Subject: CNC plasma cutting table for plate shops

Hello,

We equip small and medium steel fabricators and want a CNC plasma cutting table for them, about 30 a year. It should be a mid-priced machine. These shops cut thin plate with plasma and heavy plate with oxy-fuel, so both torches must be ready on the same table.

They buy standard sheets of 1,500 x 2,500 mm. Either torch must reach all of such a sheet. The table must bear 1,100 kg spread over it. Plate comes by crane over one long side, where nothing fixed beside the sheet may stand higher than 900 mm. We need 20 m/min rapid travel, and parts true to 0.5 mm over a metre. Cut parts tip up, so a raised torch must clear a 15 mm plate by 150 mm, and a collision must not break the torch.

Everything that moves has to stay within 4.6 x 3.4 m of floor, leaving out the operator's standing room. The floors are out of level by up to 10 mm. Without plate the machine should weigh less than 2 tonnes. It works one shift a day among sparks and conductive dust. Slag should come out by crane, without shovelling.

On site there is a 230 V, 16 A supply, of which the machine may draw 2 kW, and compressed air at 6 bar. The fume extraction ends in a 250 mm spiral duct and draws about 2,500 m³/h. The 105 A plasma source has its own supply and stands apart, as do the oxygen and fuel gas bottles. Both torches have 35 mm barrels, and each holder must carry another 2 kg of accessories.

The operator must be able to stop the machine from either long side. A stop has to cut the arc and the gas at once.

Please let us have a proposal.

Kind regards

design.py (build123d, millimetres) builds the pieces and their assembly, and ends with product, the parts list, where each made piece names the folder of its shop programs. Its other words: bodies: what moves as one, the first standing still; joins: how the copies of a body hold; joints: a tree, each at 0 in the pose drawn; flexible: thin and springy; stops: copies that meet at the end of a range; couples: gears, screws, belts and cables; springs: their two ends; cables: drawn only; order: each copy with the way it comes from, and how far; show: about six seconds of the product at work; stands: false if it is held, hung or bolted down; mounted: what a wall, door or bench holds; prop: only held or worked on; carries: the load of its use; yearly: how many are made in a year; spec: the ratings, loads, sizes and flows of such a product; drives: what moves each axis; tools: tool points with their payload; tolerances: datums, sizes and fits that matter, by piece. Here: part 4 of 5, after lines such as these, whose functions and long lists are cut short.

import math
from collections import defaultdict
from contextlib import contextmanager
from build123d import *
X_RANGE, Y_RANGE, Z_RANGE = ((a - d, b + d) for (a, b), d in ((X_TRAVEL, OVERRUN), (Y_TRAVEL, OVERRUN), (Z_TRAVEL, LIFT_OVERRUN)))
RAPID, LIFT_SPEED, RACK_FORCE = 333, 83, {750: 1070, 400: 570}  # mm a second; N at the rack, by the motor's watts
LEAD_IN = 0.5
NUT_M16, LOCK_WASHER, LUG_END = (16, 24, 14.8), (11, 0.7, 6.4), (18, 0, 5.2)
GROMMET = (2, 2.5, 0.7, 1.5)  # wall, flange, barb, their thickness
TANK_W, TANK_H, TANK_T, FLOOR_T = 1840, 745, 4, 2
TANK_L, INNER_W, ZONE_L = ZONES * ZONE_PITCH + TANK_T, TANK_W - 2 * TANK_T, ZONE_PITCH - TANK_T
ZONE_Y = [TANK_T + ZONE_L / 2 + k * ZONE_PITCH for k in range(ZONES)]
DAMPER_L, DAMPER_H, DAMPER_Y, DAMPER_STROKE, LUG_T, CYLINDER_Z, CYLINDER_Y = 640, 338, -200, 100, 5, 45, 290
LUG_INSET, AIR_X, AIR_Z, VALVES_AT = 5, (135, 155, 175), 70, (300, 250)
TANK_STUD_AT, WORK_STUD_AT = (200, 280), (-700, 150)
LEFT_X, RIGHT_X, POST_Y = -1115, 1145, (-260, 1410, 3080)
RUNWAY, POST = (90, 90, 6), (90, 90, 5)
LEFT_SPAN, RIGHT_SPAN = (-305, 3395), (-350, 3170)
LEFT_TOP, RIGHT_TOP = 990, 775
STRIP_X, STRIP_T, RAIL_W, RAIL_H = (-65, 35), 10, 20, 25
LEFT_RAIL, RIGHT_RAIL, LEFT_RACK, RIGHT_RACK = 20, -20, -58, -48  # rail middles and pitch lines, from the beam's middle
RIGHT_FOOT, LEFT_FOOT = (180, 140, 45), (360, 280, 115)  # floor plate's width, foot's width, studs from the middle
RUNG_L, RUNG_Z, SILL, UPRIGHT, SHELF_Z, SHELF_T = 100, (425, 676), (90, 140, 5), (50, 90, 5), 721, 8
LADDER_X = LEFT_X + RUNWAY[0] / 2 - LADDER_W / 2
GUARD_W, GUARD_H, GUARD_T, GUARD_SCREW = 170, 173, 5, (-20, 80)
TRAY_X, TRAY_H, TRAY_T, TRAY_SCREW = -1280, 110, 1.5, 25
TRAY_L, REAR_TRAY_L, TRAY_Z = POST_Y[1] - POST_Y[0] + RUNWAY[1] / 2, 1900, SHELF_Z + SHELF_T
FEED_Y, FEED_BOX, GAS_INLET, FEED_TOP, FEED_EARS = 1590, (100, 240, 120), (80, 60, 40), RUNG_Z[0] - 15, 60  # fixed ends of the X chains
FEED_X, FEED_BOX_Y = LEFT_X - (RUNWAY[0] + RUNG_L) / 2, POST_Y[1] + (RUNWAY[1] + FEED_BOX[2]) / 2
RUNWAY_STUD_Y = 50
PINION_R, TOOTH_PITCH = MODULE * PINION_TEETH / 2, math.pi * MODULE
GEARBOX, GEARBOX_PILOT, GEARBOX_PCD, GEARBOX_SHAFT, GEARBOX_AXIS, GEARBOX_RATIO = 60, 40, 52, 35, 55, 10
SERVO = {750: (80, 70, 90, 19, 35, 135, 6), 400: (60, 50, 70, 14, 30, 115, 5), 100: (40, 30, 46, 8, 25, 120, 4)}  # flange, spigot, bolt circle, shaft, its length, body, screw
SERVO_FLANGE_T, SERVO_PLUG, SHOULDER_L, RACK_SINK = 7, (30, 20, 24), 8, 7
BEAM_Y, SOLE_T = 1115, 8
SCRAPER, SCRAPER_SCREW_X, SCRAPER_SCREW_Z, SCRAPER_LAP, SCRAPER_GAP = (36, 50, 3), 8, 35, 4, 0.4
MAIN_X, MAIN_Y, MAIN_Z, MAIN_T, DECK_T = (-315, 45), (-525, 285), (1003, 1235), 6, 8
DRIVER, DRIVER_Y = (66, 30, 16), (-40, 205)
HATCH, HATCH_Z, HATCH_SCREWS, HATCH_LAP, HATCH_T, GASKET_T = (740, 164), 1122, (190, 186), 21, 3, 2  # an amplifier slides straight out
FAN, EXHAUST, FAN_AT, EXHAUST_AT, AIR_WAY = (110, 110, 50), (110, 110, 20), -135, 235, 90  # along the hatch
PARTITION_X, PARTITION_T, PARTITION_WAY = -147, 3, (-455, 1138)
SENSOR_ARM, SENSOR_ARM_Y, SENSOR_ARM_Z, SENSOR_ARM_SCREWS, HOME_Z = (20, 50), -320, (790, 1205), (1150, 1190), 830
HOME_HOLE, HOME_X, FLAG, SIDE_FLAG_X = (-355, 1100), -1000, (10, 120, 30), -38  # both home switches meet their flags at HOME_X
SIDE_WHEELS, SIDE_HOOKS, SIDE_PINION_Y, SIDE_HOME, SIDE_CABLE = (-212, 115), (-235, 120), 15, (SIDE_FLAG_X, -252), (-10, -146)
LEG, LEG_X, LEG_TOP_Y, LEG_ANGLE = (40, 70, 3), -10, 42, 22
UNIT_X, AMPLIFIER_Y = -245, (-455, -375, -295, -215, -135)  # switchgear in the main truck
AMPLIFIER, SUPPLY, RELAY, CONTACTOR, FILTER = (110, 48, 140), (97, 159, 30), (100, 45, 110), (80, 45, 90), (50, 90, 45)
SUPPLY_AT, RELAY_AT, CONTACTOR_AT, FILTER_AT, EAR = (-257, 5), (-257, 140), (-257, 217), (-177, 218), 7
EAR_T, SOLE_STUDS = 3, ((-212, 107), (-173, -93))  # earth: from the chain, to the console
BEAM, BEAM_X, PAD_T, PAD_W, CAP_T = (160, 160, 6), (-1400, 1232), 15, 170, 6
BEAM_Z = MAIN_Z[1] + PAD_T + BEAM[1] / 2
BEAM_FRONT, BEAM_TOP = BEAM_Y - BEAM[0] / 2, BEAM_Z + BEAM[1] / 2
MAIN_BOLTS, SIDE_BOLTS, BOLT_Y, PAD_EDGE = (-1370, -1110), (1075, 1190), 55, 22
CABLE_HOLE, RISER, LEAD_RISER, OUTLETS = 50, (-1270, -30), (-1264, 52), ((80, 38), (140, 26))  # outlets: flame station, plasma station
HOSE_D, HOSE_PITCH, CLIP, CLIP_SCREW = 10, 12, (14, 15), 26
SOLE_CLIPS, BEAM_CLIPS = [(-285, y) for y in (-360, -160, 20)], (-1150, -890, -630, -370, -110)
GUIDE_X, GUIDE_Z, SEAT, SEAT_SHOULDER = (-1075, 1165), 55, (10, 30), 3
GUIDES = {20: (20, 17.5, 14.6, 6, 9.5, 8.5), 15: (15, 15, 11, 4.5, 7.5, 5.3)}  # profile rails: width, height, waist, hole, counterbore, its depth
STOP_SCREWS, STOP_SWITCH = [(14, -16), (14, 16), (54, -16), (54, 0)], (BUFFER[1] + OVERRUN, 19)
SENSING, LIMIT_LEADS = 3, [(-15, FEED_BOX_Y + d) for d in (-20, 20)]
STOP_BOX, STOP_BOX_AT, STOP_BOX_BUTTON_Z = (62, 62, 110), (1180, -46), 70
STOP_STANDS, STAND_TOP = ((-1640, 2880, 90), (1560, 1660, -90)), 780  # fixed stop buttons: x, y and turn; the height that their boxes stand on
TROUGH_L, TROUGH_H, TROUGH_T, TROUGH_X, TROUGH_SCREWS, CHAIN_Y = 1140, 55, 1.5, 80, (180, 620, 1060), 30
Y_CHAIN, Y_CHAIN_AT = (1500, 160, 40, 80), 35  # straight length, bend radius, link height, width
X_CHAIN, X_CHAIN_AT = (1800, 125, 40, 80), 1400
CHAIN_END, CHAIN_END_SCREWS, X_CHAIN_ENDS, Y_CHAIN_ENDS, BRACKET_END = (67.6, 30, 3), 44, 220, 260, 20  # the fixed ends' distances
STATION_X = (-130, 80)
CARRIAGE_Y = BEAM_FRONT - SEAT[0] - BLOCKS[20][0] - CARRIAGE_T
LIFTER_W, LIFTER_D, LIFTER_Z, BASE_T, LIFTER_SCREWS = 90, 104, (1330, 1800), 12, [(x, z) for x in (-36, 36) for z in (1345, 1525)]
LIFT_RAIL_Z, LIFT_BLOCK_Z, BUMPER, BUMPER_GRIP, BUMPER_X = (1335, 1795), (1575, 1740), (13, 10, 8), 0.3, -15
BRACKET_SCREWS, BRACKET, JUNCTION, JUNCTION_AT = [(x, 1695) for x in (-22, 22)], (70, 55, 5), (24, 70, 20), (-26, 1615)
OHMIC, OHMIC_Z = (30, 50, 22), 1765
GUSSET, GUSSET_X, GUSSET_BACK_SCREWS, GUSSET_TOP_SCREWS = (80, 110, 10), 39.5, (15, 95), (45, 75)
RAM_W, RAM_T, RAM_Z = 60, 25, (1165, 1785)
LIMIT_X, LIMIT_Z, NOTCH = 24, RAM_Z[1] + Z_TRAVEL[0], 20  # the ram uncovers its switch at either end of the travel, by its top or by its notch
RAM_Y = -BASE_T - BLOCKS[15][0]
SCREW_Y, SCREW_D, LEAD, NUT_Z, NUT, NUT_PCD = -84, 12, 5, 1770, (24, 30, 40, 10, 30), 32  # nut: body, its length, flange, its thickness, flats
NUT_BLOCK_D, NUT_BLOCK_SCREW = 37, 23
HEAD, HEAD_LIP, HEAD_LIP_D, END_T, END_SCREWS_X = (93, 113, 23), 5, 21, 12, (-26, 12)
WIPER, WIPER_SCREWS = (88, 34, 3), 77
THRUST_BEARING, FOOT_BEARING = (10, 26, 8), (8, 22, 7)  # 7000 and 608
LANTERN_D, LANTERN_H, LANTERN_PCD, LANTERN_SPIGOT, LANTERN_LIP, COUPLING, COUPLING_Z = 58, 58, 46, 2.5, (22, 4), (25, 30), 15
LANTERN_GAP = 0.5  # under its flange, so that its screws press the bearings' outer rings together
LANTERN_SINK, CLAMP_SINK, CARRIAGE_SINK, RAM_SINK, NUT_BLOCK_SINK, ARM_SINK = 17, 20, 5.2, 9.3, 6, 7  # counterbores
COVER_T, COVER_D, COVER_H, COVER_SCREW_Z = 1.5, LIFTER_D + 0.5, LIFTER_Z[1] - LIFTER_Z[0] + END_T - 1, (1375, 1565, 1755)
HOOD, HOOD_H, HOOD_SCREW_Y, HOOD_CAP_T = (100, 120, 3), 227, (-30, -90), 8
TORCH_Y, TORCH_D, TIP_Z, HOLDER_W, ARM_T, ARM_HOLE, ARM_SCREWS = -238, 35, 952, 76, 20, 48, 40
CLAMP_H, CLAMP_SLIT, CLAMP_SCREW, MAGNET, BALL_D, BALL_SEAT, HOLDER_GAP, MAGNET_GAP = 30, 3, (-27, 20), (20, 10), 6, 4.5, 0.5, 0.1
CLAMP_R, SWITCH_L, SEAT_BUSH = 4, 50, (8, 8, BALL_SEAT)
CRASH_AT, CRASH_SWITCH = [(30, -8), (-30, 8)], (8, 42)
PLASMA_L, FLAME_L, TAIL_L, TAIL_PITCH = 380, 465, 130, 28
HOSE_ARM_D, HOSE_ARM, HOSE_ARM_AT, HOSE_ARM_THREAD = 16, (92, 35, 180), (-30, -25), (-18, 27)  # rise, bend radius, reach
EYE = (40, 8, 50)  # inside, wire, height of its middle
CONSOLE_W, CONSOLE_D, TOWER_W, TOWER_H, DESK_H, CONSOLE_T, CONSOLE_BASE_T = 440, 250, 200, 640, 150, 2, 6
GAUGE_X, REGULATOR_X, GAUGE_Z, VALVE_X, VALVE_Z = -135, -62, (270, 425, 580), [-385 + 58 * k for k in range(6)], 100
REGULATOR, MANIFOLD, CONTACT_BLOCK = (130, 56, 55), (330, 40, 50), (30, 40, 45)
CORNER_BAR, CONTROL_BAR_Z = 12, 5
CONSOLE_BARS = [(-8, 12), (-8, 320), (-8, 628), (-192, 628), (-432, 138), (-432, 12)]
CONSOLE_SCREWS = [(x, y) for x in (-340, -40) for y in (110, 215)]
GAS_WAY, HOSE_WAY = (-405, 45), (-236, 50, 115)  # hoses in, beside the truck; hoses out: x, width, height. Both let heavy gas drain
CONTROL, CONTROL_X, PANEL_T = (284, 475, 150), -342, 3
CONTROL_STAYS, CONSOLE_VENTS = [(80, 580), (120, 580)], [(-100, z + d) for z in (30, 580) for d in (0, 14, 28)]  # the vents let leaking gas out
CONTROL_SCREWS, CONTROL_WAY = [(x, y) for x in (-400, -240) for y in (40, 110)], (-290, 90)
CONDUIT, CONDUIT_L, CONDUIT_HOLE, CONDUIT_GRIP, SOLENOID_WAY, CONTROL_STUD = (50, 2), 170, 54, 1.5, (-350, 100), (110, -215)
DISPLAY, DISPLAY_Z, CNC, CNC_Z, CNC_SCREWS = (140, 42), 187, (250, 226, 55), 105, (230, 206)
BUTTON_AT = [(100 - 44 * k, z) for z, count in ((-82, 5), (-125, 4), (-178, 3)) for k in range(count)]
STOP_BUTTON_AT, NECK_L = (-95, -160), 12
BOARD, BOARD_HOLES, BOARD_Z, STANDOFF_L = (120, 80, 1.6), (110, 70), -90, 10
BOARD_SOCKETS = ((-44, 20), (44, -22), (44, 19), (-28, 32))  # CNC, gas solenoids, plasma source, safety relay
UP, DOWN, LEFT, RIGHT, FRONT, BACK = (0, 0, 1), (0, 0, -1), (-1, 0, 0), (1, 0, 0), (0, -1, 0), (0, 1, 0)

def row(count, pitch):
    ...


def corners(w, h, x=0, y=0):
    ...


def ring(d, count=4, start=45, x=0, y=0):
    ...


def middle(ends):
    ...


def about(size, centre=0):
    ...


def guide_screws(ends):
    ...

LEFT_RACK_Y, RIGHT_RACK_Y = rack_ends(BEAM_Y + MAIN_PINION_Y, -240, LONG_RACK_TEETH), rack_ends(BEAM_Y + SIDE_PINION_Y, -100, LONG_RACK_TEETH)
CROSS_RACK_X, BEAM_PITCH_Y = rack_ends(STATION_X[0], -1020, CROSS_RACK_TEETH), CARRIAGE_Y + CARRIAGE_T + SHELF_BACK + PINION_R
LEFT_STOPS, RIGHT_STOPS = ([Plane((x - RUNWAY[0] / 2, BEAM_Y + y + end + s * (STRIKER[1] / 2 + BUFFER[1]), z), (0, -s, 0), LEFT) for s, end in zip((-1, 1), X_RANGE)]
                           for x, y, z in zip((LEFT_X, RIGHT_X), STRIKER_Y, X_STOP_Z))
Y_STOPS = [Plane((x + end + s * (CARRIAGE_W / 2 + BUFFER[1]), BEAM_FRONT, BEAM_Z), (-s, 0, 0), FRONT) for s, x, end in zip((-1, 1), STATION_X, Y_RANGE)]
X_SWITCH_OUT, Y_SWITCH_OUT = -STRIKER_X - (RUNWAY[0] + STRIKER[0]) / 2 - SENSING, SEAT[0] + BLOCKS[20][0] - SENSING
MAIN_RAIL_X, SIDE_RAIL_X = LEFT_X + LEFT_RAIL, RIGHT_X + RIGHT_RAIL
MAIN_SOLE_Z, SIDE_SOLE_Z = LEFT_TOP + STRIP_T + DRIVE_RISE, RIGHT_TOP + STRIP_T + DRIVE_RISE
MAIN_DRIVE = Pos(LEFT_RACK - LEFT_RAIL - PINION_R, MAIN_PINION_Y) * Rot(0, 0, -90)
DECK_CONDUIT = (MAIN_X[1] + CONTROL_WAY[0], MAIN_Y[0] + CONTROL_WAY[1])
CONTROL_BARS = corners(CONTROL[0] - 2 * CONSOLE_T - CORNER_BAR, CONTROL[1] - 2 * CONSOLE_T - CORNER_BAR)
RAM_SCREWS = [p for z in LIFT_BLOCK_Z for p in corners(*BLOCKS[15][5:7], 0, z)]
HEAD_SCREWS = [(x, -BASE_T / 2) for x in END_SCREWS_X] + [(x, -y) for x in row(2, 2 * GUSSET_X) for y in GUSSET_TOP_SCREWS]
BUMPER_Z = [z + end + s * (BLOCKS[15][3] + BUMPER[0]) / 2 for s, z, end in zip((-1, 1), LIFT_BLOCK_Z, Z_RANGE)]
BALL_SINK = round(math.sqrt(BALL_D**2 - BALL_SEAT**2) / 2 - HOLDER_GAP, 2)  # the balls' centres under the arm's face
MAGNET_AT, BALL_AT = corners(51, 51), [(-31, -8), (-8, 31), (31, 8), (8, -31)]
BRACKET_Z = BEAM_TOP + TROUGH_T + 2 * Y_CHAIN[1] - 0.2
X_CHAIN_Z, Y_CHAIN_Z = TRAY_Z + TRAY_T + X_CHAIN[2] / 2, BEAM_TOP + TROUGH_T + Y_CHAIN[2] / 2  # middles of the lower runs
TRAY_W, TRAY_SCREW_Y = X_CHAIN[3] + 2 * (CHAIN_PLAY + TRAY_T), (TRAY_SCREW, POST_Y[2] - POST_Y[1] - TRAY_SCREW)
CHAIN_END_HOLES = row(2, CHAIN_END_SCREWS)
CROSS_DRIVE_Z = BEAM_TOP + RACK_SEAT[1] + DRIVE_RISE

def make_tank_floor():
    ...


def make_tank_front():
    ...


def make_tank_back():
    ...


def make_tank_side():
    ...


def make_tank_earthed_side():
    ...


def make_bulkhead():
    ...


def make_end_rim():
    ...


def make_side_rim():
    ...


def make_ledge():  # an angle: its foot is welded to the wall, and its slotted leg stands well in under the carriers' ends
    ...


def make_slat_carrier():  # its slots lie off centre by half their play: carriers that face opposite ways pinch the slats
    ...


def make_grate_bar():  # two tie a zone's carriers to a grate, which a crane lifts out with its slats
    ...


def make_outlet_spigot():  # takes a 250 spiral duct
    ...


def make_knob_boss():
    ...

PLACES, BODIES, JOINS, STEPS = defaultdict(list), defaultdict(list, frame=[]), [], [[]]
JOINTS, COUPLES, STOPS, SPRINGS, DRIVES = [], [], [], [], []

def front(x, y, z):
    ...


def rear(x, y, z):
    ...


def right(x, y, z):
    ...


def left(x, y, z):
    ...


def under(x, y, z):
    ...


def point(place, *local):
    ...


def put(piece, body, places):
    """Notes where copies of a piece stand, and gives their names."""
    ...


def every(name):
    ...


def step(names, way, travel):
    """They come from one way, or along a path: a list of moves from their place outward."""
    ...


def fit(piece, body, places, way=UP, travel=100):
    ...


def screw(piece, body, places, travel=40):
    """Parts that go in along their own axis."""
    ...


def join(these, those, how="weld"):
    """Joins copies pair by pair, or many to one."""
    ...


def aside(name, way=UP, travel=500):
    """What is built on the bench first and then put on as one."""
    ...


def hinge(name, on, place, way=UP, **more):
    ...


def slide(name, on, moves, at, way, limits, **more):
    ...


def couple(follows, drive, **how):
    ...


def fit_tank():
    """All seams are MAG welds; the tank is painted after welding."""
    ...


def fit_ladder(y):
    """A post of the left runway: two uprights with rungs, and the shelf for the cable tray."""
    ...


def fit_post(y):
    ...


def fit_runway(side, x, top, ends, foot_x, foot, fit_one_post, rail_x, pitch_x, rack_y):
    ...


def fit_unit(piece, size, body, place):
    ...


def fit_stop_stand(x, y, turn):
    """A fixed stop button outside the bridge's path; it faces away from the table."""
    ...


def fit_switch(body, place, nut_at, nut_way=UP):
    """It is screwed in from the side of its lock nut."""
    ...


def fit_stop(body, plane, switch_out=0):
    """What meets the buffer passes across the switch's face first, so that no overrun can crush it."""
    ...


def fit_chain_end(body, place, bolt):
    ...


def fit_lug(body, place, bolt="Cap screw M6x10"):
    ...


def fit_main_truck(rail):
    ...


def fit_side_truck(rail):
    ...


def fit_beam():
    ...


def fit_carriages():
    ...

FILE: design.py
def fit_lifter(tool, x):
    """A braked servo turns a ball screw, whose nut lifts the ram on a profile rail."""
    axis, ram, spindle, datum = f"Z {tool}", f"{tool} ram", f"{tool} screw", Pos(x, CARRIAGE_Y)
    (z0, z1), seat = LIFTER_Z, datum * front(0, -BASE_T, 0) * Rot(0, 0, 90)
    base = screw("Lifter base", "carriage", datum * front(0, 0, z0))
    screw("Cap screw M6x20", "carriage", [datum * front(a, -BASE_T, z) for a, z in LIFTER_SCREWS])
    screw("Lift rail", "carriage", seat * Pos(middle(LIFT_RAIL_Z), 0))
    screw("Cap screw M4x20", "carriage", [seat * Pos(z, 0, GUIDES[15][1] - GUIDES[15][5]) for z in guide_screws(LIFT_RAIL_Z)])
    blocks = fit("Lift rail block", ram, [seat * Pos(z, 0) for z in LIFT_BLOCK_Z], UP, 200)
    join(screw("Dowel", "carriage", [datum * front(BUMPER_X, BUMPER[1] - BASE_T, z) for z in BUMPER_Z]), base, "press")
    bumpers = screw("Bumper sleeve", "carriage", [datum * front(BUMPER_X, -BASE_T, z) for z in BUMPER_Z])
    join(bumpers, every("Dowel")[-2:], "press")
    fit_switch("carriage", datum * rear(LIMIT_X, RAM_Y + SENSING, LIMIT_Z), -RAM_Y - SENSING)
    fit_unit("Sensor junction", JUNCTION, "carriage", datum * rear(JUNCTION_AT[0], 0, JUNCTION_AT[1]))
    screw("Ram", ram, datum * front(0, RAM_Y, RAM_Z[0]))
    screw("Cap screw M4x20", ram, [datum * front(a, RAM_Y - RAM_T + RAM_SINK, z) for a, z in RAM_SCREWS])
    line = datum * Pos(0, SCREW_Y)
    fit("Nut block", ram, line * Pos(0, 0, NUT_Z - NUT[1]), FRONT)
    screw("Cap screw M5x45", ram, [datum * front(a, RAM_Y - RAM_T - NUT_BLOCK_D + NUT_BLOCK_SINK, NUT_Z - NUT[1] / 2) for a in row(2, 2 * NUT_BLOCK_SCREW)], 60)
    pair = step(put("Ball screw", spindle, line * Pos(0, 0, z1 + HEAD_LIP)) + put("Ball nut", ram, line * Pos(0, 0, NUT_Z)), UP, 500)
    screw("Cap screw M4x16", ram, [line * Pos(*p, NUT_Z + NUT[3]) for p in ring(NUT_PCD)])
    bearing = line * Pos(0, 0, z0 - FOOT_BEARING[2] - LEAD_IN)  # it floats in the foot
    rings = step(put("Foot bearing outer ring", "carriage", bearing) + put("Foot bearing inner ring", spindle, bearing), DOWN, 20)
    join(rings[1:], pair[:1], "press")
    fit("Lifter foot", "carriage", datum * Pos(0, 0, z0 - END_T), DOWN, 220)
    screw("Cap screw M5x25", "carriage", [datum * under(a, -BASE_T / 2, z0 - END_T) for a in END_SCREWS_X], 220)
    wiper = datum * under(0, RAM_Y - RAM_T / 2, z0 - END_T)
    screw("Ram wiper", "carriage", wiper, 220)
    screw("Cap screw M4x10", "carriage", [wiper * Pos(a, 0, WIPER[2]) for a in row(2, WIPER_SCREWS)])
    fit("Head gusset", "carriage", [datum * left(a + GUSSET[2] / 2, -BASE_T, z1) for a in row(2, 2 * GUSSET_X)], FRONT)
    screw("Cap screw M5x25", "carriage", [datum * rear(a, 0, z1 - z) for a in row(2, 2 * GUSSET_X) for z in GUSSET_BACK_SCREWS], 30)
    fit("Lifter head", "carriage", datum * Pos(0, 0, z1))
    top = line * Pos(0, 0, z1 + HEAD[2] + LANTERN_GAP)
    screw("Cap screw M5x35", "carriage", [datum * Pos(*p, z1 + HEAD[2]) for p in HEAD_SCREWS])
    for k in (0, 1):
        bearing = line * Pos(0, 0, z1 + HEAD_LIP + k * THRUST_BEARING[2])
        step(put("Thrust bearing outer ring", "carriage", bearing) + put("Thrust bearing inner ring", spindle, bearing), UP, 60)
    screw("Thin nut M10", spindle, top * Pos(0, 0, -LANTERN_SPIGOT))
    screw("Motor lantern", "carriage", top, 60)
    coupling = screw("Coupling", spindle, top * Pos(0, 0, COUPLING_Z), 60)
    screw("Cap screw M4x50", "carriage", [top * Pos(*p, LANTERN_H - LANTERN_SINK) for p in ring(LANTERN_PCD, 4, 0)], 80)
    face = top * Pos(0, 0, LANTERN_H)
    motor = step(put("Servo stator 100 W", "carriage", face) + put("Servo rotor 100 W", spindle, face), UP, 40)
    screw("Cap screw M4x16", "carriage", [face * Pos(*p, SERVO_FLANGE_T) for p in ring(SERVO[100][2])], 140)
    join(coupling, pair[:1] + motor[1:], "clamp")
    with aside(f"{tool} cover", FRONT, 120):
        join(fit("Lifter cover", "carriage", datum * Pos(0, 0, z0)), screw("Lifter cover side", "carriage", datum * left(-LIFTER_W / 2, 0, z0)))  # TIG
    lid = z1 + HOOD_H
    with aside(f"{tool} hood", UP, 250):
        hood = fit("Motor hood", "carriage", datum * Pos(0, -HEAD[1] / 2, z1))
        cap = fit("Hood cap", "carriage", datum * Pos(0, 0, lid))
        join(cap, hood)  # TIG
        screw("Cable gland", "carriage", line * Pos(0, 0, lid + HOOD_CAP_T))
        socket = datum * Pos(*HOSE_ARM_AT, lid)
        if tool == "flame":
            fit("Nut M16", "carriage", socket * Pos(0, 0, HOOD_CAP_T))
            screw("Hose arm", "carriage", socket * Rot(0, 0, 90), 60)
        else:
            screw("Lead eye", "carriage", socket * Pos(0, 0, HOOD_CAP_T))
        screw("Nut M16", "carriage", socket * under(0, 0, 0), HOOD_H)
    for s, side in ((-1, left), (1, right)):
        screw("Button screw M4x8", "carriage", [datum * side(s * (LIFTER_W / 2 + COVER_T), -BASE_T / 2, z) for z in COVER_SCREW_Z], 20)
        screw("Button screw M4x10", "carriage", [datum * side(s * HOOD[0] / 2, y, z1 + HEAD[2] / 2) for y in HOOD_SCREW_Y], 20)
    fit("Chain bracket", "carriage", datum * Pos(0, 0, BRACKET_Z), BACK)
    screw("Cap screw M5x12", "carriage", [datum * rear(a, BRACKET[2], z) for a, z in BRACKET_SCREWS])
    fit_chain_end("carriage", Pos(x + (BRACKET_END if tool == "plasma" else -BRACKET_END), BEAM_Y + CHAIN_Y, BRACKET_Z) * Rot(0, 0, 90), "Button screw M5x8")
    if tool == "plasma":
        fit_unit("Ohmic sensor", OHMIC, "carriage", datum * rear(0, 0, OHMIC_Z) * Rot(0, 0, 90))
    slide(axis, "carriage", ram, point(datum, 0, -BASE_T - GUIDES[15][1] / 2, middle(LIFT_BLOCK_Z)), UP, Z_RANGE)
    STOPS.extend({"joint": axis, "at": end, "between": [block, bumper]} for end, block, bumper in zip(Z_RANGE, blocks, bumpers))
    hinge(spindle, "carriage", top)
    couple(spindle, axis, ratio=-360 / LEAD, between=pair, unit=True)
    DRIVES.append({"joint": axis, "by": motor, "rated": 300, "peak": 900, "speed": LIFT_SPEED, "brake": True})
    fit_torch(tool, ram, datum * Pos(0, TORCH_Y))


def fit_torch(tool, ram, line):
    """The clamp tips off its magnets from 8 N m, 38 N at the tip; whichever way it tips, one of the two switches stops the machine."""
    face = line * Pos(0, 0, RAM_Z[0])
    arm = fit("Torch arm", ram, face * Pos(0, 0, -ARM_T), DOWN)
    screw("Cap screw M6x25", ram, [face * under(x, RAM_Y - RAM_T / 2 - TORCH_Y, ARM_SINK - ARM_T) for x in row(2, ARM_SCREWS)])
    lower = fit("Magnet", ram, [face * Pos(*p, -MAGNET[1]) for p in MAGNET_AT])
    balls = fit("Seat ball", ram, [face * Pos(*p, -BALL_SINK) for p in BALL_AT])
    join(lower + balls, arm, "glue")
    with aside(f"{tool} clamp", UP, 60):
        clamp = fit("Torch clamp", ram, face * Pos(0, 0, HOLDER_GAP))
        upper = fit("Magnet", ram, [face * Pos(*p, MAGNET_GAP) for p in MAGNET_AT], DOWN)  # glued in against a shim
        seats = fit("Ball seat", ram, [face * Pos(*p, HOLDER_GAP) for p in BALL_AT], DOWN)
        join(upper + seats, clamp, "glue")
        screw("Crash switch", ram, [face * Pos(*p, HOLDER_GAP) for p in CRASH_AT], 60)  # flush with the clamp's underside; the arm shields them from the cut
        screw("Crash switch nut", ram, [face * Pos(*p, HOLDER_GAP + CLAMP_H) for p in CRASH_AT])
    join(upper, lower, "magnet")  # about 390 N, which the balls bear
    tip = line * Pos(0, 0, TIP_Z)
    torch = fit(f"{tool.capitalize()} torch", ram, tip, UP, 260)
    screw("Cap screw M6x30", ram, face * right(HOLDER_W / 2 - CLAMP_SINK, CLAMP_SCREW[0], CLAMP_SCREW[1] + HOLDER_GAP), 55)
    join(clamp, torch, "clamp")
    if tool == "plasma":
        for piece in ("Electrode", "Swirl ring", "Nozzle", "Retaining cap", "Shield"):
            fit(piece, ram, tip, DOWN, 80)


CONSOLE_AT = Pos(MAIN_RAIL_X + MAIN_X[1], BEAM_Y + MAIN_Y[0], MAIN_Z[1])
CONTROL_BACK = CONSOLE_AT * front(CONTROL_X, CONTROL[2], DESK_H + CONTROL[1] / 2)

def fit_console():
    datum, back = CONSOLE_AT, CONTROL_BACK
    face = datum * front(0, CONSOLE_T, 0)
    with aside("console", UP, 100):
        base = fit("Console base", "bridge", datum)
        sheets = fit("Console side", "bridge", datum, RIGHT) + fit("Console step", "bridge", datum, LEFT)
        join(sheets[:1], sheets[1:])
        join(sheets, base)
        bars = fit("Console bar", "bridge", [datum * rear(x, CONSOLE_T, z) for x, z in CONSOLE_BARS], BACK, CONSOLE_D)
        join(bars[:3], sheets[:1])
        join(bars[3:], sheets[1:])
        join(fit("Console front", "bridge", face, FRONT), sheets + base)
    screw("Cap screw M6x16", "bridge", [datum * Pos(*p, CONSOLE_BASE_T) for p in CONSOLE_SCREWS])
    fit("Gas regulator", "bridge", [face * Pos((GAUGE_X + REGULATOR_X) / 2, z) for z in GAUGE_Z], BACK, CONSOLE_D)
    screw("Pressure gauge", "bridge", [face * Pos(GAUGE_X, z, CONSOLE_T) for z in GAUGE_Z])
    screw("Regulator knob", "bridge", [face * Pos(REGULATOR_X, z, CONSOLE_T) for z in GAUGE_Z])
    fit("Valve manifold", "bridge", face * Pos(middle((VALVE_X[0], VALVE_X[-1])), VALVE_Z), BACK, CONSOLE_D)
    screw("Valve knob", "bridge", [face * Pos(x, VALVE_Z, CONSOLE_T) for x in VALVE_X])
    with aside("control box", FRONT, 300):
        box = fit("Control box", "bridge", back)
        join(screw("Control bar", "bridge", [back * Pos(*p, CONTROL_BAR_Z) for p in CONTROL_BARS], CONTROL[2]), box)
        posts = corners(*BOARD_HOLES, 0, BOARD_Z)
        fit_lug("bridge", LUGS["control box"], "Cap screw M6x12")
        screw("Nut M6", "bridge", back * under(*CONTROL_STUD, 0))
        screw("Standoff", "bridge", [back * Pos(*p, CONSOLE_T) for p in posts], CONTROL[2])
        screw("Cap screw M3x6", "bridge", [back * under(*p, 0) for p in posts])
        screw("Interface board", "bridge", back * Pos(0, BOARD_Z, CONSOLE_T + STANDOFF_L), CONTROL[2])
        screw("Cap screw M3x6", "bridge", [back * Pos(*p, CONSOLE_T + STANDOFF_L + BOARD[2]) for p in posts], CONTROL[2])
    screw("Cap screw M6x12", "bridge", [datum * Pos(*p, DESK_H + CONSOLE_T) for p in CONTROL_SCREWS], 20)
    screw("Nut M6", "bridge", [datum * under(*p, DESK_H - CONSOLE_T) for p in CONTROL_SCREWS], [(0, 0, -12), (0, CONSOLE_D, 0)])
    screw("Cap screw M6x12", "bridge", [datum * left(-TOWER_W - CONSOLE_T, *p) for p in CONTROL_STAYS], [(-30, 0, 0), (0, -CONTROL[2], 0)])
    screw("Nut M6", "bridge", [datum * right(CONSOLE_T - TOWER_W, *p) for p in CONTROL_STAYS], [(12, 0, 0), (0, CONSOLE_D, 0)])
    screw("Console grommet", "bridge", datum * Pos(*CONTROL_WAY, DESK_H - CONSOLE_T), [(0, 0, 20), (0, -CONTROL[2], 0)])
    conduit = screw("Conduit", "bridge", datum * Pos(*CONTROL_WAY, -DECK_T - GROMMET[3]), [(0, 0, CONDUIT_L + 20), (0, -CONTROL[2], 0)])
    join(every("Console grommet") + every("Deck grommet"), conduit, "press")
    screw("Cable gland", "bridge", datum * Pos(*SOLENOID_WAY, DESK_H + CONSOLE_T), [(0, 0, 20), (0, -CONTROL[2], 0)])
    screw("Gland nut", "bridge", datum * under(*SOLENOID_WAY, DESK_H - CONSOLE_T), [(0, 0, -12), (0, CONSOLE_D, 0)])
    panel = back * Pos(0, 0, CONTROL[2])
    with aside("control panel", FRONT, 100):
        fit("Control panel", "bridge", panel)
        step(put("CNC unit", "bridge", panel) + put("CNC display", "bridge", panel), BACK, 30)
        screw("Button screw M4x8", "bridge", [panel * Pos(*p, PANEL_T) for p in corners(*CNC_SCREWS, 0, CNC_Z)])
        fit("Contact block", "bridge", [panel * Pos(*p) for p in BUTTON_AT + [STOP_BUTTON_AT]], BACK, 60)
        screw("Push button", "bridge", [panel * Pos(*p, PANEL_T) for p in BUTTON_AT])
        screw("Emergency stop button", "bridge", panel * Pos(*STOP_BUTTON_AT, PANEL_T))
    screw("Button screw M5x8", "bridge", [panel * Pos(*p, PANEL_T) for p in CONTROL_BARS])
    fit("Console back", "bridge", datum * front(0, CONSOLE_D, 0), BACK, 40)
    screw("Button screw M5x8", "bridge", [datum * rear(x, CONSOLE_D, z) for x, z in CONSOLE_BARS])


def fit_machine():
    slide("X", "frame", "bridge", (MAIN_RAIL_X, BEAM_Y, LEFT_TOP + STRIP_T + RAIL_H - SCRAPER_LAP / 2), BACK, X_RANGE)
    slide("Y", "bridge", "carriage", (middle(STATION_X), BEAM_FRONT - SEAT[0] - GUIDES[20][1] / 2, BEAM_Z + GUIDE_Z), RIGHT, Y_RANGE)
    fit_tank()
    left_rail = fit_runway("Left", LEFT_X, LEFT_TOP, LEFT_SPAN, LADDER_X, LEFT_FOOT, fit_ladder, LEFT_RAIL, LEFT_RACK, LEFT_RACK_Y)
    right_rail = fit_runway("Right", RIGHT_X, RIGHT_TOP, RIGHT_SPAN, RIGHT_X, RIGHT_FOOT, fit_post, RIGHT_RAIL, RIGHT_RACK, RIGHT_RACK_Y)
    for piece, turn, way in (("Rear cable tray", 0, BACK), ("Cable tray", 180, FRONT)):
        tray = Pos(TRAY_X, POST_Y[1], TRAY_Z) * Rot(0, 0, turn)
        fit(piece, "frame", tray, way, TRAY_L + 400)
        screw("Button screw M5x8", "frame", [tray * Pos(x, y, TRAY_T) for x in row(2, 2 * TRAY_SCREW) for y in TRAY_SCREW_Y])
    screw("Cap screw M8x25", "frame", left(TRAY_X - TRAY_W / 2 - 25, POST_Y[0] + GUARD_SCREW[0], TRAY_Z + GUARD_SCREW[1]))
    for y in row(2, X_CHAIN_ENDS):
        fit_chain_end("frame", Pos(TRAY_X, FEED_Y + y, TRAY_Z + TRAY_T), "Button screw M5x12")
        screw("Nut M5", "frame", [under(TRAY_X + x, FEED_Y + y, TRAY_Z) for x in CHAIN_END_HOLES])
    for piece, y in (("Connector box", POST_Y[1]), ("Gas inlet", POST_Y[2])):
        feed = rear(FEED_X, y + RUNWAY[1] / 2, RUNG_Z[0])
        screw(piece, "frame", feed)
        screw("Button screw M5x8", "frame", [feed * Pos(x, 0, EAR_T) for x in row(2, FEED_EARS)])
    for name in ("left runway", "right runway"):
        fit_lug("frame", LUGS[name])
    buffers = [fit_stop("frame", plane, X_SWITCH_OUT) for plane in LEFT_STOPS], [fit_stop("frame", plane) for plane in RIGHT_STOPS]
    screw("Grommet 9", "frame", [under(LEFT_X + x, y, LEFT_TOP - RUNWAY[1] + RUNWAY[2]) for x, y in LIMIT_LEADS])
    for striker, pair in zip((fit_main_truck(left_rail), fit_side_truck(right_rail)), buffers):
        STOPS.extend({"joint": "X", "at": end, "between": striker + [buffer]} for end, buffer in zip(X_RANGE, pair))
    buffers = fit_beam()
    STOPS.extend({"joint": "Y", "at": end, "between": [plate, buffer]} for end, plate, buffer in zip(Y_RANGE, fit_carriages(), buffers))
    for tool, x in zip(("flame", "plasma"), STATION_X):
        fit_lifter(tool, x)
    fit_console()
    for at in STOP_STANDS:
        fit_stop_stand(*at)
    for axis, on, way, limits, place, come in (
            ("X", "frame", BACK, X_RANGE, right(TRAY_X, X_CHAIN_AT, X_CHAIN_Z + X_CHAIN[1]), (BACK, 3200)),
            ("Y", "bridge", RIGHT, Y_RANGE, front(Y_CHAIN_AT, BEAM_Y + CHAIN_Y, Y_CHAIN_Z + Y_CHAIN[1]), (UP, 100))):
        # Each chain really bends link by link between its two chain ends: one in the tray or trough, the other on a driver or chain bracket, which pulls it.
        # Here a pair is one stiff loop that lies in its track and is drawn along at half speed
        name = f"{axis} chains"
        fit(f"{axis} energy chains", name, place, *come)
        slide(name, on, name, point(place, 0, 0, 0), way, [end / 2 for end in limits], lifts_off=True)
        couple(name, axis, ratio=0.5, cable=True)


LUGS = {  # earth bonds, and the work lead
    "left runway": under(LEFT_X, RUNWAY_STUD_Y, LEFT_TOP - RUNWAY[1]) * Rot(0, 0, 90),
    "right runway": under(RIGHT_X, RUNWAY_STUD_Y, RIGHT_TOP - RUNWAY[1]) * Rot(0, 0, -90),
    "tank left": left(-TANK_W / 2, TANK_T + TANK_STUD_AT[0], TANK_STUD_AT[1]) * Rot(0, 0, -90),
    "tank right": right(TANK_W / 2, TANK_T + TANK_STUD_AT[0], TANK_STUD_AT[1]) * Rot(0, 0, 45),
    "work": rear(WORK_STUD_AT[0], TANK_L, WORK_STUD_AT[1]),
    "under sole": Pos(MAIN_RAIL_X, BEAM_Y) * under(*SOLE_STUDS[0], MAIN_SOLE_Z) * Rot(0, 0, -90),
    "on sole": Pos(MAIN_RAIL_X, BEAM_Y) * Pos(*SOLE_STUDS[1], MAIN_SOLE_Z + SOLE_T) * Rot(0, 0, 180),
    "control box": CONTROL_BACK * Pos(*CONTROL_STUD, CONSOLE_T) * Rot(0, 0, 90),
}


# ---------------------------------------------------------------- cables and hoses

def run(body, d, *points):
    """Straight runs from corner to corner, with bends of 3.6 diameters."""
    line = [Vector(*p) for p in points]
    ways = [(b - a).normalized() for a, b in zip(line, line[1:])]
    stations = [(line[0], ways[0])]
    for corner, before, after in zip(line[1:], ways, ways[1:]):
        reach = 3.6 * d * math.tan(math.radians(before.get_angle(after)) / 2)
        stations += [(corner - before * reach, before), (corner + after * reach, after)]
    return free(body, *stations, (line[-1], ways[-1]))


def free(body, *stations):
    return [[body, [round(v, 1) for v in at], [round(v, 4) for v in Vector(*way).normalized()]] for at, way in stations]


def cable(d, finish, *parts):
    return {"d": d, "finish": finish, "through": [station for part in parts for station in part]}


def through_x_chain(d, lane, side, *onward, source=()):
    """From the connector box or another source, round the front (-1) or rear (1) chain, and on from its moving end."""
    x, r, feed_y, box_y = TRAY_X + lane, X_CHAIN[1], FEED_Y + side * 20, FEED_BOX_Y + side * 20
    turn, end_y = X_CHAIN_AT + side * X_CHAIN[0] / 2, BEAM_Y + DRIVER_Y[side > 0]
    source = source or ((FEED_X + lane, box_y, FEED_TOP), (FEED_X + lane, box_y, 470))
    return (run("frame", d, *source, (x, feed_y, 650), (x, feed_y, X_CHAIN_Z), (x, feed_y + side * 100, X_CHAIN_Z))[:-1]
            + free("X chains", ((x, turn, X_CHAIN_Z), (0, side, 0)), ((x, turn + side * r, X_CHAIN_Z + r), UP), ((x, turn, UPPER_RUN_Z), (0, -side, 0)))
            + run("bridge", d, (x, end_y, UPPER_RUN_Z), *onward)[1:])


def along_beam(x, y, level, outlet_x, lane, side):
    """Corners from a riser, inside the beam, and up into the left (-1) or right (1) chain."""
    return (x, y, level), (outlet_x, lane, level), (outlet_x, lane, Y_CHAIN_Z), (outlet_x + side * 100, lane, Y_CHAIN_Z)


def through_y_chain(d, y, side, leave_x, *onward):
    r, turn = Y_CHAIN[1], Y_CHAIN_AT + side * Y_CHAIN[0] / 2
    low, high = Y_CHAIN_Z, Y_CHAIN_Z + 2 * r
    return (free("Y chains", ((turn, y, low), (side, 0, 0)), ((turn + side * r, y, low + r), UP), ((turn, y, high), (-side, 0, 0)))
            + run("carriage", d, (leave_x + side * 100, y, high), (leave_x, y, high), *onward)[1:])


def up_conduit(x, from_y, z):
    """Corners from under the deck, through the conduit, into the control box."""
    way_y = BEAM_Y + DECK_CONDUIT[1]
    return (x, from_y, LOFT_Z), (x, way_y, LOFT_Z), (x, way_y, z)


def hose_loop(beside, back=0):
    """The slack of the flame torch's hoses. It hangs in front of the station, so that it passes the console."""
    x = STATION_X[0] + beside
    return free("carriage", ((x - 20, 470 + back, 1980), DOWN)) + free("flame ram", ((x - 10, 590 + back, 1790), (0, 1, -0.9)))


def lead_loop(shift=(0, 0, 0)):
    """The slack of the plasma torch's lead."""
    stations = [(Vector(at) + Vector(shift), way) for at, way in (
        ((20, 905, 2078), (-0.6, -0.6, -0.4)), ((-70, 710, 1910), (-0.15, -0.7, -0.9)), ((-70, 540, 1620), (0, -0.1, -1)), ((-10, 610, 1450), (0.7, 0.8, -0.1)))]
    return free("carriage", *stations[:2]) + free("plasma ram", *stations[2:])


def switch_tail(stop, out):
    return point(Location(stop), *STOP_SWITCH, out - SWITCH_L)


UPPER_RUN_Z, LOFT_Z, ARCH_Z = X_CHAIN_Z + 2 * X_CHAIN[1], 1196, 2110  # levels of the runs

def harness():  # all cables are screened; their plugs, and the ties that hold them to the chain ends, the tray, the hose arm and the walls, aren't drawn
    flame_x, plasma_x = STATION_X
    sole, face_y, high = MAIN_SOLE_Z + SOLE_T, BEAM_Y + MAIN_Y[0], UPPER_RUN_Z
    amp_x, amp_y, amp_top = MAIN_RAIL_X + UNIT_X + AMPLIFIER[0] / 2, [BEAM_Y + y for y in AMPLIFIER_Y], sole + AMPLIFIER[2]
    supply_y, relay_y, contactor_y, filter_y = (BEAM_Y + at[1] for at in (SUPPLY_AT, RELAY_AT, CONTACTOR_AT, FILTER_AT))
    supply_top, relay_top, contactor_top, filter_top = (sole + size[2] for size in (SUPPLY, RELAY, CONTACTOR, FILTER))
    relay_face, way_y = relay_y - RELAY[1] / 2, BEAM_Y + DECK_CONDUIT[1]
    cnc_y, board_y, block_y = face_y + CNC[2], face_y + CONTROL[2] - CONSOLE_T - STANDOFF_L - BOARD[2], face_y + CONTACT_BLOCK[2]
    regulator_y, manifold_y = face_y + CONSOLE_T + REGULATOR[2], face_y + CONSOLE_T + MANIFOLD[2]
    gauge_z, valve_z = [MAIN_Z[1] + z for z in GAUGE_Z], MAIN_Z[1] + VALVE_Z
    flame_out, plasma_out = (x for x, _ in OUTLETS)
    motor_ways, signal_ways = ([(RISER[0] + x, BEAM_Y + RISER[1] + y) for y in ys] for x, ys in ((10, row(4, 10)), (-6, row(6, 6))))
    screw_y, torch_y, switch_y = CARRIAGE_Y + SCREW_Y, CARRIAGE_Y + TORCH_Y, CARRIAGE_Y + RAM_Y + SENSING + SWITCH_L
    motor_top, tail_top = LIFTER_Z[1] + HEAD[2] + LANTERN_GAP + LANTERN_H + SERVO[100][5], TIP_Z + FLAME_L + TAIL_L
    panel_x, panel_z = MAIN_RAIL_X + MAIN_X[1] + CONTROL_X, MAIN_Z[1] + DESK_H + CONTROL[1] / 2
    to_cnc, to_gas, to_source, to_relay = ((panel_x + x, panel_z + BOARD_Z + z) for x, z in BOARD_SOCKETS)
    black, grey, earth, green = "black rubber", "#7d8a99 rubber", "#22281e rubber", "#7fa82a plastic"

    def from_relay(k):
        """Corners from the safety relay's inputs to a way through the deck."""
        (x, y), z = signal_ways[k], 1140 - 8 * k
        return (-1320, relay_face, z), (-1320, y, z), (x, y, z)

    def from_amplifier(k):
        """Corners from an amplifier to a way through the deck."""
        (x, y), z = motor_ways[k], 1172 - 12 * k
        return (amp_x, amp_y[-1 - k], z), (-1247, amp_y[-1 - k], z), (x, y, z)

    # mains and 24 V
    yield cable(11, black, through_x_chain(11, -16, 1, (-1296, 1300, high), (-1284, 1246, high), (-1284, 1246, 1140), (-1284, filter_y, 1140), (-1284, filter_y, filter_top)))
    yield cable(8, black, run("bridge", 8, (-1260, contactor_y + 15, filter_top), (-1260, contactor_y + 15, 1175), (-1335, contactor_y + 15, 1175), (-1335, contactor_y + 15, contactor_top)))
    yield cable(6, black, run("bridge", 6, (-1260, 1300, filter_top), (-1260, 1300, 1170), (-1260, 1212, 1170), (-1335, supply_y + 70, 1170), (-1335, supply_y + 70, supply_top)))
    for x, d, start in ((-1378, 8, (contactor_y, contactor_top)), (-1371, 5, (relay_y, relay_top))):  # motor power; 24 V, quick stop and torque off
        for (y0, z0), y1 in zip([start] + [(y - 9, amp_top) for y in amp_y[:0:-1]], amp_y[::-1]):
            yield cable(d, black, run("bridge", d, (x, y0, z0), (x, y0, amp_top + 32), (x, y1 + 9, amp_top + 32), (x, y1 + 9, amp_top)))
    yield cable(5, black, run("bridge", 5, (-1385, supply_y + 65, supply_top), (-1385, supply_y + 65, 1120), (-1385, relay_face, 1120)))
    yield cable(3, black, run("bridge", 3, (-1385, supply_y, supply_top), (-1385, supply_y, 1100), (-1430, supply_y, 1100), (-1430, supply_y, HATCH_Z - AIR_WAY / 2)))  # fan
    yield cable(6, black, run("bridge", 6, (-1341, supply_y - 65, supply_top), *up_conduit(-1341, supply_y - 65, 1720), (-1341, cnc_y, 1720)))
    # stop circuit: console button, contactor coil, the board's supply, the relay's state, X limits with the fixed stop buttons
    x, z = panel_x + STOP_BUTTON_AT[0], panel_z + STOP_BUTTON_AT[1]
    yield cable(5, grey, run("bridge", 5, (-1358, relay_y, relay_top), *up_conduit(-1358, relay_y, z), (x, way_y, z), (x, block_y, z)))
    yield cable(5, grey, run("bridge", 5, (-1322, relay_y + 10, relay_top), (-1322, relay_y + 10, 1180), (-1322, contactor_y - 12, 1180), (-1322, contactor_y - 12, contactor_top)))
    x, z = to_relay
    yield cable(5, black, run("bridge", 5, (-1353, relay_y, relay_top), *up_conduit(-1353, relay_y, z), (x, way_y, z), (x, board_y, z)))
    yield cable(5, grey, run("bridge", 5, (-1347, relay_y, relay_top), *up_conduit(-1347, relay_y, 1690), (-1347, cnc_y, 1690)))
    yield cable(5, black, through_x_chain(5, 1, -1, (-1279, 1130, high), (-1279, 1130, 1088), (-1320, 1130, 1088), (-1320, relay_face, 1088)))
    # control: drive bus, plasma interface, dampers, push buttons, gas solenoids
    yield cable(6, grey, run("bridge", 6, (-1340, way_y - 14, amp_top), (-1340, way_y - 14, 1560), (-1340, way_y - 12, 1660), (-1340, cnc_y, 1660)))
    for y0, y1 in zip(amp_y, amp_y[1:]):
        yield cable(5, grey, run("bridge", 5, (-1365, y0 + 9, amp_top), (-1365, y0 + 9, amp_top + 24), (-1365, y1 - 9, amp_top + 24), (-1365, y1 - 9, amp_top)))
    x, z = to_source
    yield cable(8, grey, through_x_chain(8, 21, -1, (-1259, 1116, high), (-1259, 1116, LOFT_Z), *up_conduit(-1326, 1116, z), (x, board_y, z)))
    yield cable(6, grey, through_x_chain(6, 10, -1, (-1270, 1130, high), (-1270, 1130, LOFT_Z), *up_conduit(-1334, 1130, 1750), (-1334, cnc_y, 1750)))
    x, z = to_cnc
    yield cable(6, grey, run("bridge", 6, (x, board_y, z), (x, 690, z), (x, 690, 1660), (x, cnc_y, 1660)))
    for k, z in enumerate(sorted({z for _, z in BUTTON_AT}, reverse=True)):
        z += panel_z
        yield cable(6, grey, run("bridge", 6, (-1294, block_y, z), (-1294, 672 + 8 * k, z), (-1294, 672 + 8 * k, 1640 + 10 * k), (-1294, cnc_y, 1640 + 10 * k)))
    for (x0, z0), (x1, z1) in zip(BUTTON_AT, BUTTON_AT[1:]):
        if z0 == z1:
            x0, x1, z = panel_x + x0 - 8, panel_x + x1 + 8, panel_z + z0
            yield cable(3, grey, run("bridge", 3, (x0, block_y, z), (x0, block_y + 14, z), (x1, block_y + 14, z), (x1, block_y, z)))
    (x, z), (gland_x, gland_y, _) = to_gas, point(CONSOLE_AT, *SOLENOID_WAY)
    yield cable(5, grey, run("bridge", 5, (x, board_y, z), (x, 700, z), (gland_x, gland_y, z), (gland_x, gland_y, valve_z), (gland_x, manifold_y, valve_z)))
    # hybrid cables of the servos: power, encoder and brake
    x, y, z = point(Pos(MAIN_RAIL_X, BEAM_Y, MAIN_SOLE_Z) * MAIN_DRIVE, *servo_plug(750))
    yield cable(9, "orange rubber", run("bridge", 9, (amp_x, amp_y[0], z), (x, amp_y[0], z), (x, y - SERVO_PLUG[2] / 2, z)))
    (leg_x, leg_y), (foot_x, foot_y) = (SIDE_RAIL_X + LEG_X, BEAM_Y - LEG_TOP_Y), (SIDE_RAIL_X + SIDE_CABLE[0], BEAM_Y + SIDE_CABLE[1])
    yield cable(9, "orange rubber", run("bridge", 9, *from_amplifier(0), (*motor_ways[0], 1292), (leg_x - 2, leg_y + 3, 1292), (leg_x - 2, leg_y + 3, 1205),
                                        (foot_x + 2, foot_y + 4, 975), (foot_x + 2, foot_y + 4, SIDE_SOLE_Z + GEARBOX_AXIS + SERVO_PLUG[0] / 2)))
    x, y, z = point(Pos(flame_x, BEAM_PITCH_Y - PINION_R, CROSS_DRIVE_Z), *servo_plug(400))
    for k, lane, level, outlet, side, leave, onward in (
            (1, 1153, 1292, plasma_out, 1, plasma_x - 15, [(plasma_x - 15, 1153, 1830), (plasma_x, 1020, 1900), (plasma_x, 1020, ARCH_Z), (plasma_x, screw_y, ARCH_Z), (plasma_x, screw_y, motor_top)]),
            (2, 1152, 1335, flame_out, -1, x, [(x, 1152, 1830), (x, y, 1830), (x, y, z + SERVO_PLUG[1] / 2)]),
            (3, 1162, 1335, flame_out, -1, flame_x + 42, [(flame_x + 42, 1162, ARCH_Z), (flame_x, screw_y, ARCH_Z), (flame_x, screw_y, motor_top)])):
        yield cable(9, black, run("bridge", 9, *from_amplifier(k), *along_beam(*motor_ways[k], level, outlet, lane, side)), through_y_chain(9, lane, side, leave, *onward))
    # limit, home and crash switches, plate sensing, and the far stop button
    arm_y, arm_z = CARRIAGE_Y + HOSE_ARM_AT[1], LIFTER_Z[1] + HOOD_H + HOSE_ARM[0] + HOSE_ARM_D / 2 + 5
    arm_x, arm_end = flame_x + HOSE_ARM_AT[0], arm_y - HOSE_ARM[2] - HOSE_D
    eye = (plasma_x + HOSE_ARM_AT[0], arm_y, LIFTER_Z[1] + HOOD_H + HOOD_CAP_T + EYE[2])
    box_y, ports = CARRIAGE_Y + JUNCTION[2], [JUNCTION_AT[1] + d for d in row(5, 13)]
    for tool, x, way, lane, level, outlet, side, leave in (("flame", flame_x, 5, 1172, 1350, flame_out, -1, 55), ("plasma", plasma_x, 4, 1161, 1278, plasma_out, 1, 0)):
        box_x, beside = x + JUNCTION_AT[0], x + 55
        yield cable(5, black, run("bridge", 5, *from_relay(way), *along_beam(*signal_ways[way], level, outlet, lane, side)),
                    through_y_chain(5, lane, side, x + leave, (x + leave, lane, 1791), (beside, 1045, 1791), (beside, 1045, ports[3]), (box_x, 1045, ports[3]), (box_x, box_y, ports[3])))
        yield cable(4, black, run("carriage", 4, (x + LIMIT_X, switch_y, LIMIT_Z), (x + LIMIT_X, 1022, LIMIT_Z), (box_x, 1022, ports[0]), (box_x, box_y, ports[0])))
        for k, (a, b) in enumerate(CRASH_AT):  # their leads follow the torch's hoses
            rise, y = (box_x - 32, 1026 - 5 * k), torch_y + b
            if tool == "flame":
                over_top, loop = [(*rise, arm_z + 5 - 5 * k), (arm_x - 20 - 5 * k, arm_end, arm_z + 5 - 5 * k)], hose_loop(-20 - 5 * k, 10)
            else:
                over_top, loop = [(*rise, eye[2] + 5 - 5 * k), (eye[0] - 11, arm_y, eye[2] + 5 - 5 * k)], lead_loop((-8 - 3 * k, 8 + 3 * k, 0))
            yield cable(4, black, run("carriage", 4, (box_x, box_y, ports[k + 1]), (box_x, rise[1], ports[k + 1]), (*rise, ports[k + 1]), *over_top), loop,
                        run(f"{tool} ram", 4, (x + a / 5, torch_y + 32, tail_top if tool == "flame" else TIP_Z + PLASMA_L), (x + a / 5, torch_y + 32, 1310),
                            (x + a, y, 1240), (x + a, y, RAM_Z[0] + HOLDER_GAP + CRASH_SWITCH[1])))
    x, y, box_x = plasma_x - 20, CARRIAGE_Y + OHMIC[2], plasma_x + JUNCTION_AT[0]
    yield cable(4, black, run("carriage", 4, (plasma_x + 12, y, OHMIC_Z), (plasma_x + 12, 1022, OHMIC_Z), (plasma_x + 46, 1022, OHMIC_Z), (plasma_x + 46, 1022, ports[4]), (box_x, 1022, ports[4]), (box_x, box_y, ports[4])))
    yield cable(3, black, run("carriage", 3, (x, y, OHMIC_Z), (x, 1018, OHMIC_Z), (eye[0] + 11, 1018, eye[2]), (eye[0] + 11, arm_y, eye[2])), lead_loop((7, -7, 0)),
                run("plasma ram", 3, (plasma_x + 20, torch_y, TIP_Z + PLASMA_L), (plasma_x + 20, torch_y, 1310), (plasma_x + 40, torch_y + 10, 1260), (plasma_x + 40, torch_y + 10, 1135),
                    (plasma_x + 19.5, torch_y, 1110), (plasma_x + 19.5, torch_y, TIP_Z + 50), (plasma_x + 14, torch_y, TIP_Z + 25)))  # to the shield
    for way, plane in zip((3, 2), Y_STOPS):
        (x, y, z), level = switch_tail(plane, Y_SWITCH_OUT), 1375
        yield cable(4, black, run("bridge", 4, *from_relay(way), (*signal_ways[way], level), (x, signal_ways[way][1], level), (x, 1068, z), (x, y, z)))
    x, y = SIDE_BOLTS[1], BEAM_Y - BOLT_Y
    yield cable(5, black, run("bridge", 5, *from_relay(1), (*signal_ways[1], 1383), (x, y, 1383), (x, y, BEAM_TOP)))
    x, y = signal_ways[0]
    home = (SIDE_RAIL_X + SIDE_HOME[0], BEAM_Y + SIDE_HOME[1])
    yield cable(4, grey, run("bridge", 4, (-1308, amp_y[-1] + AMPLIFIER[1] / 2, 1150), (-1308, y, 1150), (x, y, 1150), (x, y, 1301), (leg_x + 5, leg_y - 4, 1301), (leg_x + 5, leg_y - 4, 1205),
                             (foot_x - 2, foot_y - 6, 975), (foot_x - 2, foot_y - 6, 913), (*home, 913), (*home, RIGHT_TOP + STRIP_T + FLAG[2] + SENSING + SWITCH_L)))
    x, y, (hole_y, z) = LEFT_X + POST[0] / 2 + FLAG[0] + SENSING + SWITCH_L, BEAM_Y + SENSOR_ARM_Y, (BEAM_Y + HOME_HOLE[0], HOME_HOLE[1])
    yield cable(4, black, run("bridge", 4, (x, y, HOME_Z), (x + 16, y, HOME_Z), (x + 16, y, 870), (-1034, hole_y, 915), (-1034, hole_y, z), (-1120, hole_y, z),
                              (-1120, amp_y[0], PARTITION_WAY[1] - 6), (amp_x, amp_y[0], PARTITION_WAY[1] - 6)))
    for plane, (a, drop_y) in zip(LEFT_STOPS, LIMIT_LEADS):
        (x, y, z), way_x, drop_x = switch_tail(plane, X_SWITCH_OUT), LEFT_X + a, LEFT_X - RUNWAY[0] / 2 - 8
        yield cable(4, black, run("frame", 4, (x, y, z), (LEFT_X, y, z), (way_x, drop_y, z), (way_x, drop_y, 850), (drop_x, drop_y, 600), (drop_x, drop_y, FEED_TOP)))
    # oxygen and fuel gas: inlet, regulators, valves, flame torch; outside the vented console the hoses lie unbroken in the open air
    gases = ("#1d2a55 rubber", "#4a2038 rubber", "#20242c rubber")
    (in_x, in_y, _), clip_z = point(CONSOLE_AT, *GAS_WAY), MAIN_SOLE_Z - CLIP[1] / 2
    for k, d in enumerate((0, HOSE_PITCH)):
        lane, x, y, clip_x, rise_x = d - 27, FEED_X - d, POST_Y[2] + (RUNWAY[1] + GAS_INLET[2]) / 2, MAIN_RAIL_X + SOLE_CLIPS[0][0] - d, d - 1195
        source = (x, y, FEED_TOP), (x, y, 560), (x, 2960, 560), (-1329, 2800, 620 - d), (-1329, 2650, 745 - d), (-1329, 1850, 745 - d), (-1329, FEED_Y + 50, 656 - d)
        yield cable(HOSE_D, gases[k], through_x_chain(
            HOSE_D, lane, -1, (TRAY_X + lane, 1108, high), (TRAY_X + lane, 1136, clip_z), (TRAY_X + lane, 1188 + d, clip_z), (clip_x, 1188 + d, clip_z), (clip_x, 730, clip_z),
            (clip_x, 695, 994), (clip_x, in_y - 6 + d, 994), (in_x - 12, in_y - 6 + d, 994), (in_x - 12, in_y - 6 + d, 1290 - d), (in_x - 12, 780, 1290 - d),
            (rise_x, 780, 1290 - d), (rise_x, 780, gauge_z[k]), (rise_x, regulator_y, gauge_z[k]), source=source))
    yield cable(HOSE_D, gases[0], run("bridge", HOSE_D, (-1110, regulator_y, gauge_z[0]), (-1110, 710, gauge_z[0]), (-1110, 710, gauge_z[2]), (-1110, regulator_y, gauge_z[2])))
    for k, finish in enumerate(gases):
        d, pitch, back = 11 * (k - 1), HOSE_PITCH * (k - 1), BEAM_Y + (BEAM[0] + CLIP[1]) / 2
        yield cable(HOSE_D, finish, run("bridge", HOSE_D, (-1146 + d, regulator_y, gauge_z[k]), (-1146 + d, 700, gauge_z[k]), (-1146 + d, 700, valve_z), (-1146 + d, manifold_y, valve_z)))
        x, lane, level, tail = point(CONSOLE_AT, HOSE_WAY[0] - pitch, 0)[0], 1129 + d, BEAM_Z - pitch, flame_x + TAIL_PITCH * (k - 1)
        yield cable(HOSE_D, finish, run("bridge", HOSE_D, (x, manifold_y, valve_z), (x, 940, valve_z), (x, 940, 1425), (x, back, 1425), (x, back, level), (pitch - 30, back, level),
                                        (pitch - 30, back, 1510), (30, lane, 1510), (30, lane, Y_CHAIN_Z), (-70, lane, Y_CHAIN_Z)),
                    through_y_chain(HOSE_D, lane, -1, flame_x + 12 + d, (arm_x + d, lane, arm_z), (arm_x + d, arm_end, arm_z)),
                    hose_loop(d), free("flame ram", ((tail, torch_y, tail_top), DOWN)))
    # the plasma torch's lead: arc current, pilot and air in one sheath
    x, y = LEAD_RISER[0], BEAM_Y + LEAD_RISER[1]
    yield cable(36, "#8794a3 rubber", lead_loop()[:2])  # a sleeve round it, where it swings against the flame station
    yield cable(16, grey, through_x_chain(16, x - TRAY_X, 1, (x, y, high), *along_beam(x, y, 1315, plasma_out - 10, 1132, 1)),
                through_y_chain(16, 1132, 1, eye[0], (eye[0], 1132, eye[2]), eye), lead_loop(), free("plasma ram", ((plasma_x, torch_y, TIP_Z + PLASMA_L), DOWN)))
    # work lead, earth bonds, dampers
    box_y = FEED_BOX_Y + FEED_BOX[2] / 2
    for (x, y, _), way in zip(STOP_STANDS, (  # fixed stop buttons; the right one's cable goes round the back of the tank
            [(-1240, 1660, 220), (-1290, 1760, 5)],
            [(-1167, 1680, 220), (-945, 1902, 5), (-945, TANK_L + 126, 5), (1000, TANK_L + 126, 5)])):
        side, z = math.copysign(1, x), STAND_TOP + 25
        yield cable(5, grey, run("frame", 5, (way[0][0], box_y, 220), *way, (way[-1][0], y, 5), (x - side * 120, y, 5), (x - side * 57, y, 60),
                                 (x - side * 57, y, z), (x - side * STOP_BOX[1] / 2, y, z)))
    x, y, z = point(LUGS["work"], *LUG_END)
    yield cable(12, black, run("frame", 12, (-1180, box_y, 220), (-1180, 1700, 220), (-980, 1900, 7), (-980, y + 60, 7), (-850, y + 12, z), (x - 50, y + 2, z), (x, y, z)))
    x, z = VALVES_AT
    for k, finish in enumerate((grey, "blue plastic")):  # solenoids; compressed air
        yield cable(8, finish, run("frame", 8, (-1205 - 15 * k, box_y, 220), (-1205 - 15 * k, 1720, 220), (-992 - 9 * k, 1950, 5), (-992 - 9 * k, TANK_L + 150 + 10 * k, 5),
                                   (x + 15 * k, TANK_L + 150 + 10 * k, 5), (x + 15 * k, TANK_L + 150 + 10 * k, z), (x + 15 * k, TANK_L + CONTACTOR[2], z)))
    for k, (lane, y) in enumerate(zip(AIR_X[::-1], ZONE_Y)):  # sparks fly in the duct: copper pipes to both ports, and the sensor's lead in a steel sheath
        for d, finish, beside, lift, port in ((4, "copper", 2.2, -1, 10), (4, "copper", -2.2, -1, 150), (3, "stainless steel", 0, 2.5, 125)):
            end_y, behind, level = y + CYLINDER_Y + port, TANK_L + 50 + 12 * k - lift, FLOOR_T + CYLINDER_Z
            yield cable(d, finish, run("frame", d, (x - CONTACTOR[0] / 2, behind, z - beside), (lane + beside, behind, z - beside), (lane + beside, behind, AIR_Z + lift),
                                       (lane + beside, end_y, AIR_Z + lift), (60, end_y, level), (19, end_y, level)))
    x, y, z = point(LUGS["under sole"], *LUG_END)
    yield cable(6, green, through_x_chain(6, x - TRAY_X, 1, (x, y + 50, high), (x, y + 15, z), (x, y, z)))
    (x, y, z), end = point(LUGS["on sole"], *LUG_END), point(LUGS["control box"], *LUG_END)
    yield cable(4, green, run("bridge", 4, (x, y, z), (-1316, y, z), (-1316, y, 1208), (-1340, way_y + 17, 1208), (-1340, way_y + 17, 1470), (*end[:2], 1470), end))
    start, end = point(LUGS["right runway"], *LUG_END), point(LUGS["tank right"], *LUG_END)
    yield cable(8, earth, free("frame", (start, BACK), ((1110, 115, 620), (-0.3, 0, -1)), ((1005, 235, 420), (-0.6, 0.35, -0.75)), (end, (-0.2, -1, -1))))
    start, end = point(LUGS["left runway"], *LUG_END), point(LUGS["tank left"], *LUG_END)
    yield cable(8, earth, run("frame", 8, start, (start[0], -205, start[2]), (start[0], -205, 140), (-1040, -130, 90), (-930, -110, 5), (-960, end[1], 5), (end[0], end[1], 150), end))
    (x0, x1), (y0, y1), z = about(POST[0] + 4, LEFT_X), about(POST[1] + 4, POST_Y[0]), RUNG_Z[1] - POST[1] / 2 - 3  # a tie holds that lead to the post
    yield cable(3, "black plastic", run("frame", 3, (LEFT_X, y0, z), (x1, y0, z), (x1, y1 - 2, z), (LEFT_X, y1 + 14, z), (x0, y1 - 2, z), (x0, y0, z), (LEFT_X, y0, z)))


def servo_plug(watts):
    """The middle of a drive's motor plug, where it stands on top."""
    flange, length = SERVO[watts][0], SERVO[watts][5]
    return GEARBOX_AXIS + length - 2 - SERVO_PLUG[2] / 2, 0, GEARBOX_AXIS + (flange + SERVO_PLUG[1]) / 2


# ---------------------------------------------------------------- assembly

def copies(name, piece):
    return [place * piece for place in PLACES[name]]


if __name__ == "__main__":
    fit_machine()
    assembly = Compound(children=[
        *copies("Tank floor", make_tank_floor()),  # Tank floor
        *copies("Tank front", make_tank_front()),  # Tank front
        *copies("Tank back", make_tank_back()),  # Tank back
        *copies("Tank side", make_tank_side()),  # Tank side
        *copies("Tank earthed side", make_tank_earthed_side()),  # Tank earthed side
        *copies("End rim", make_end_rim()),  # End rim
        *copies("Side rim", make_side_rim()),  # Side rim
        *copies("Outlet spigot", make_outlet_spigot()),  # Outlet spigot
        *copies("Knob boss", make_knob_boss()),  # Knob boss
        *copies("Bulkhead", make_bulkhead()),  # Bulkhead
        *copies("Ledge", make_ledge()),  # Ledge
        *copies("Slat carrier", make_slat_carrier()),  # Slat carrier
        *copies("Grate bar", make_grate_bar()),  # Grate bar
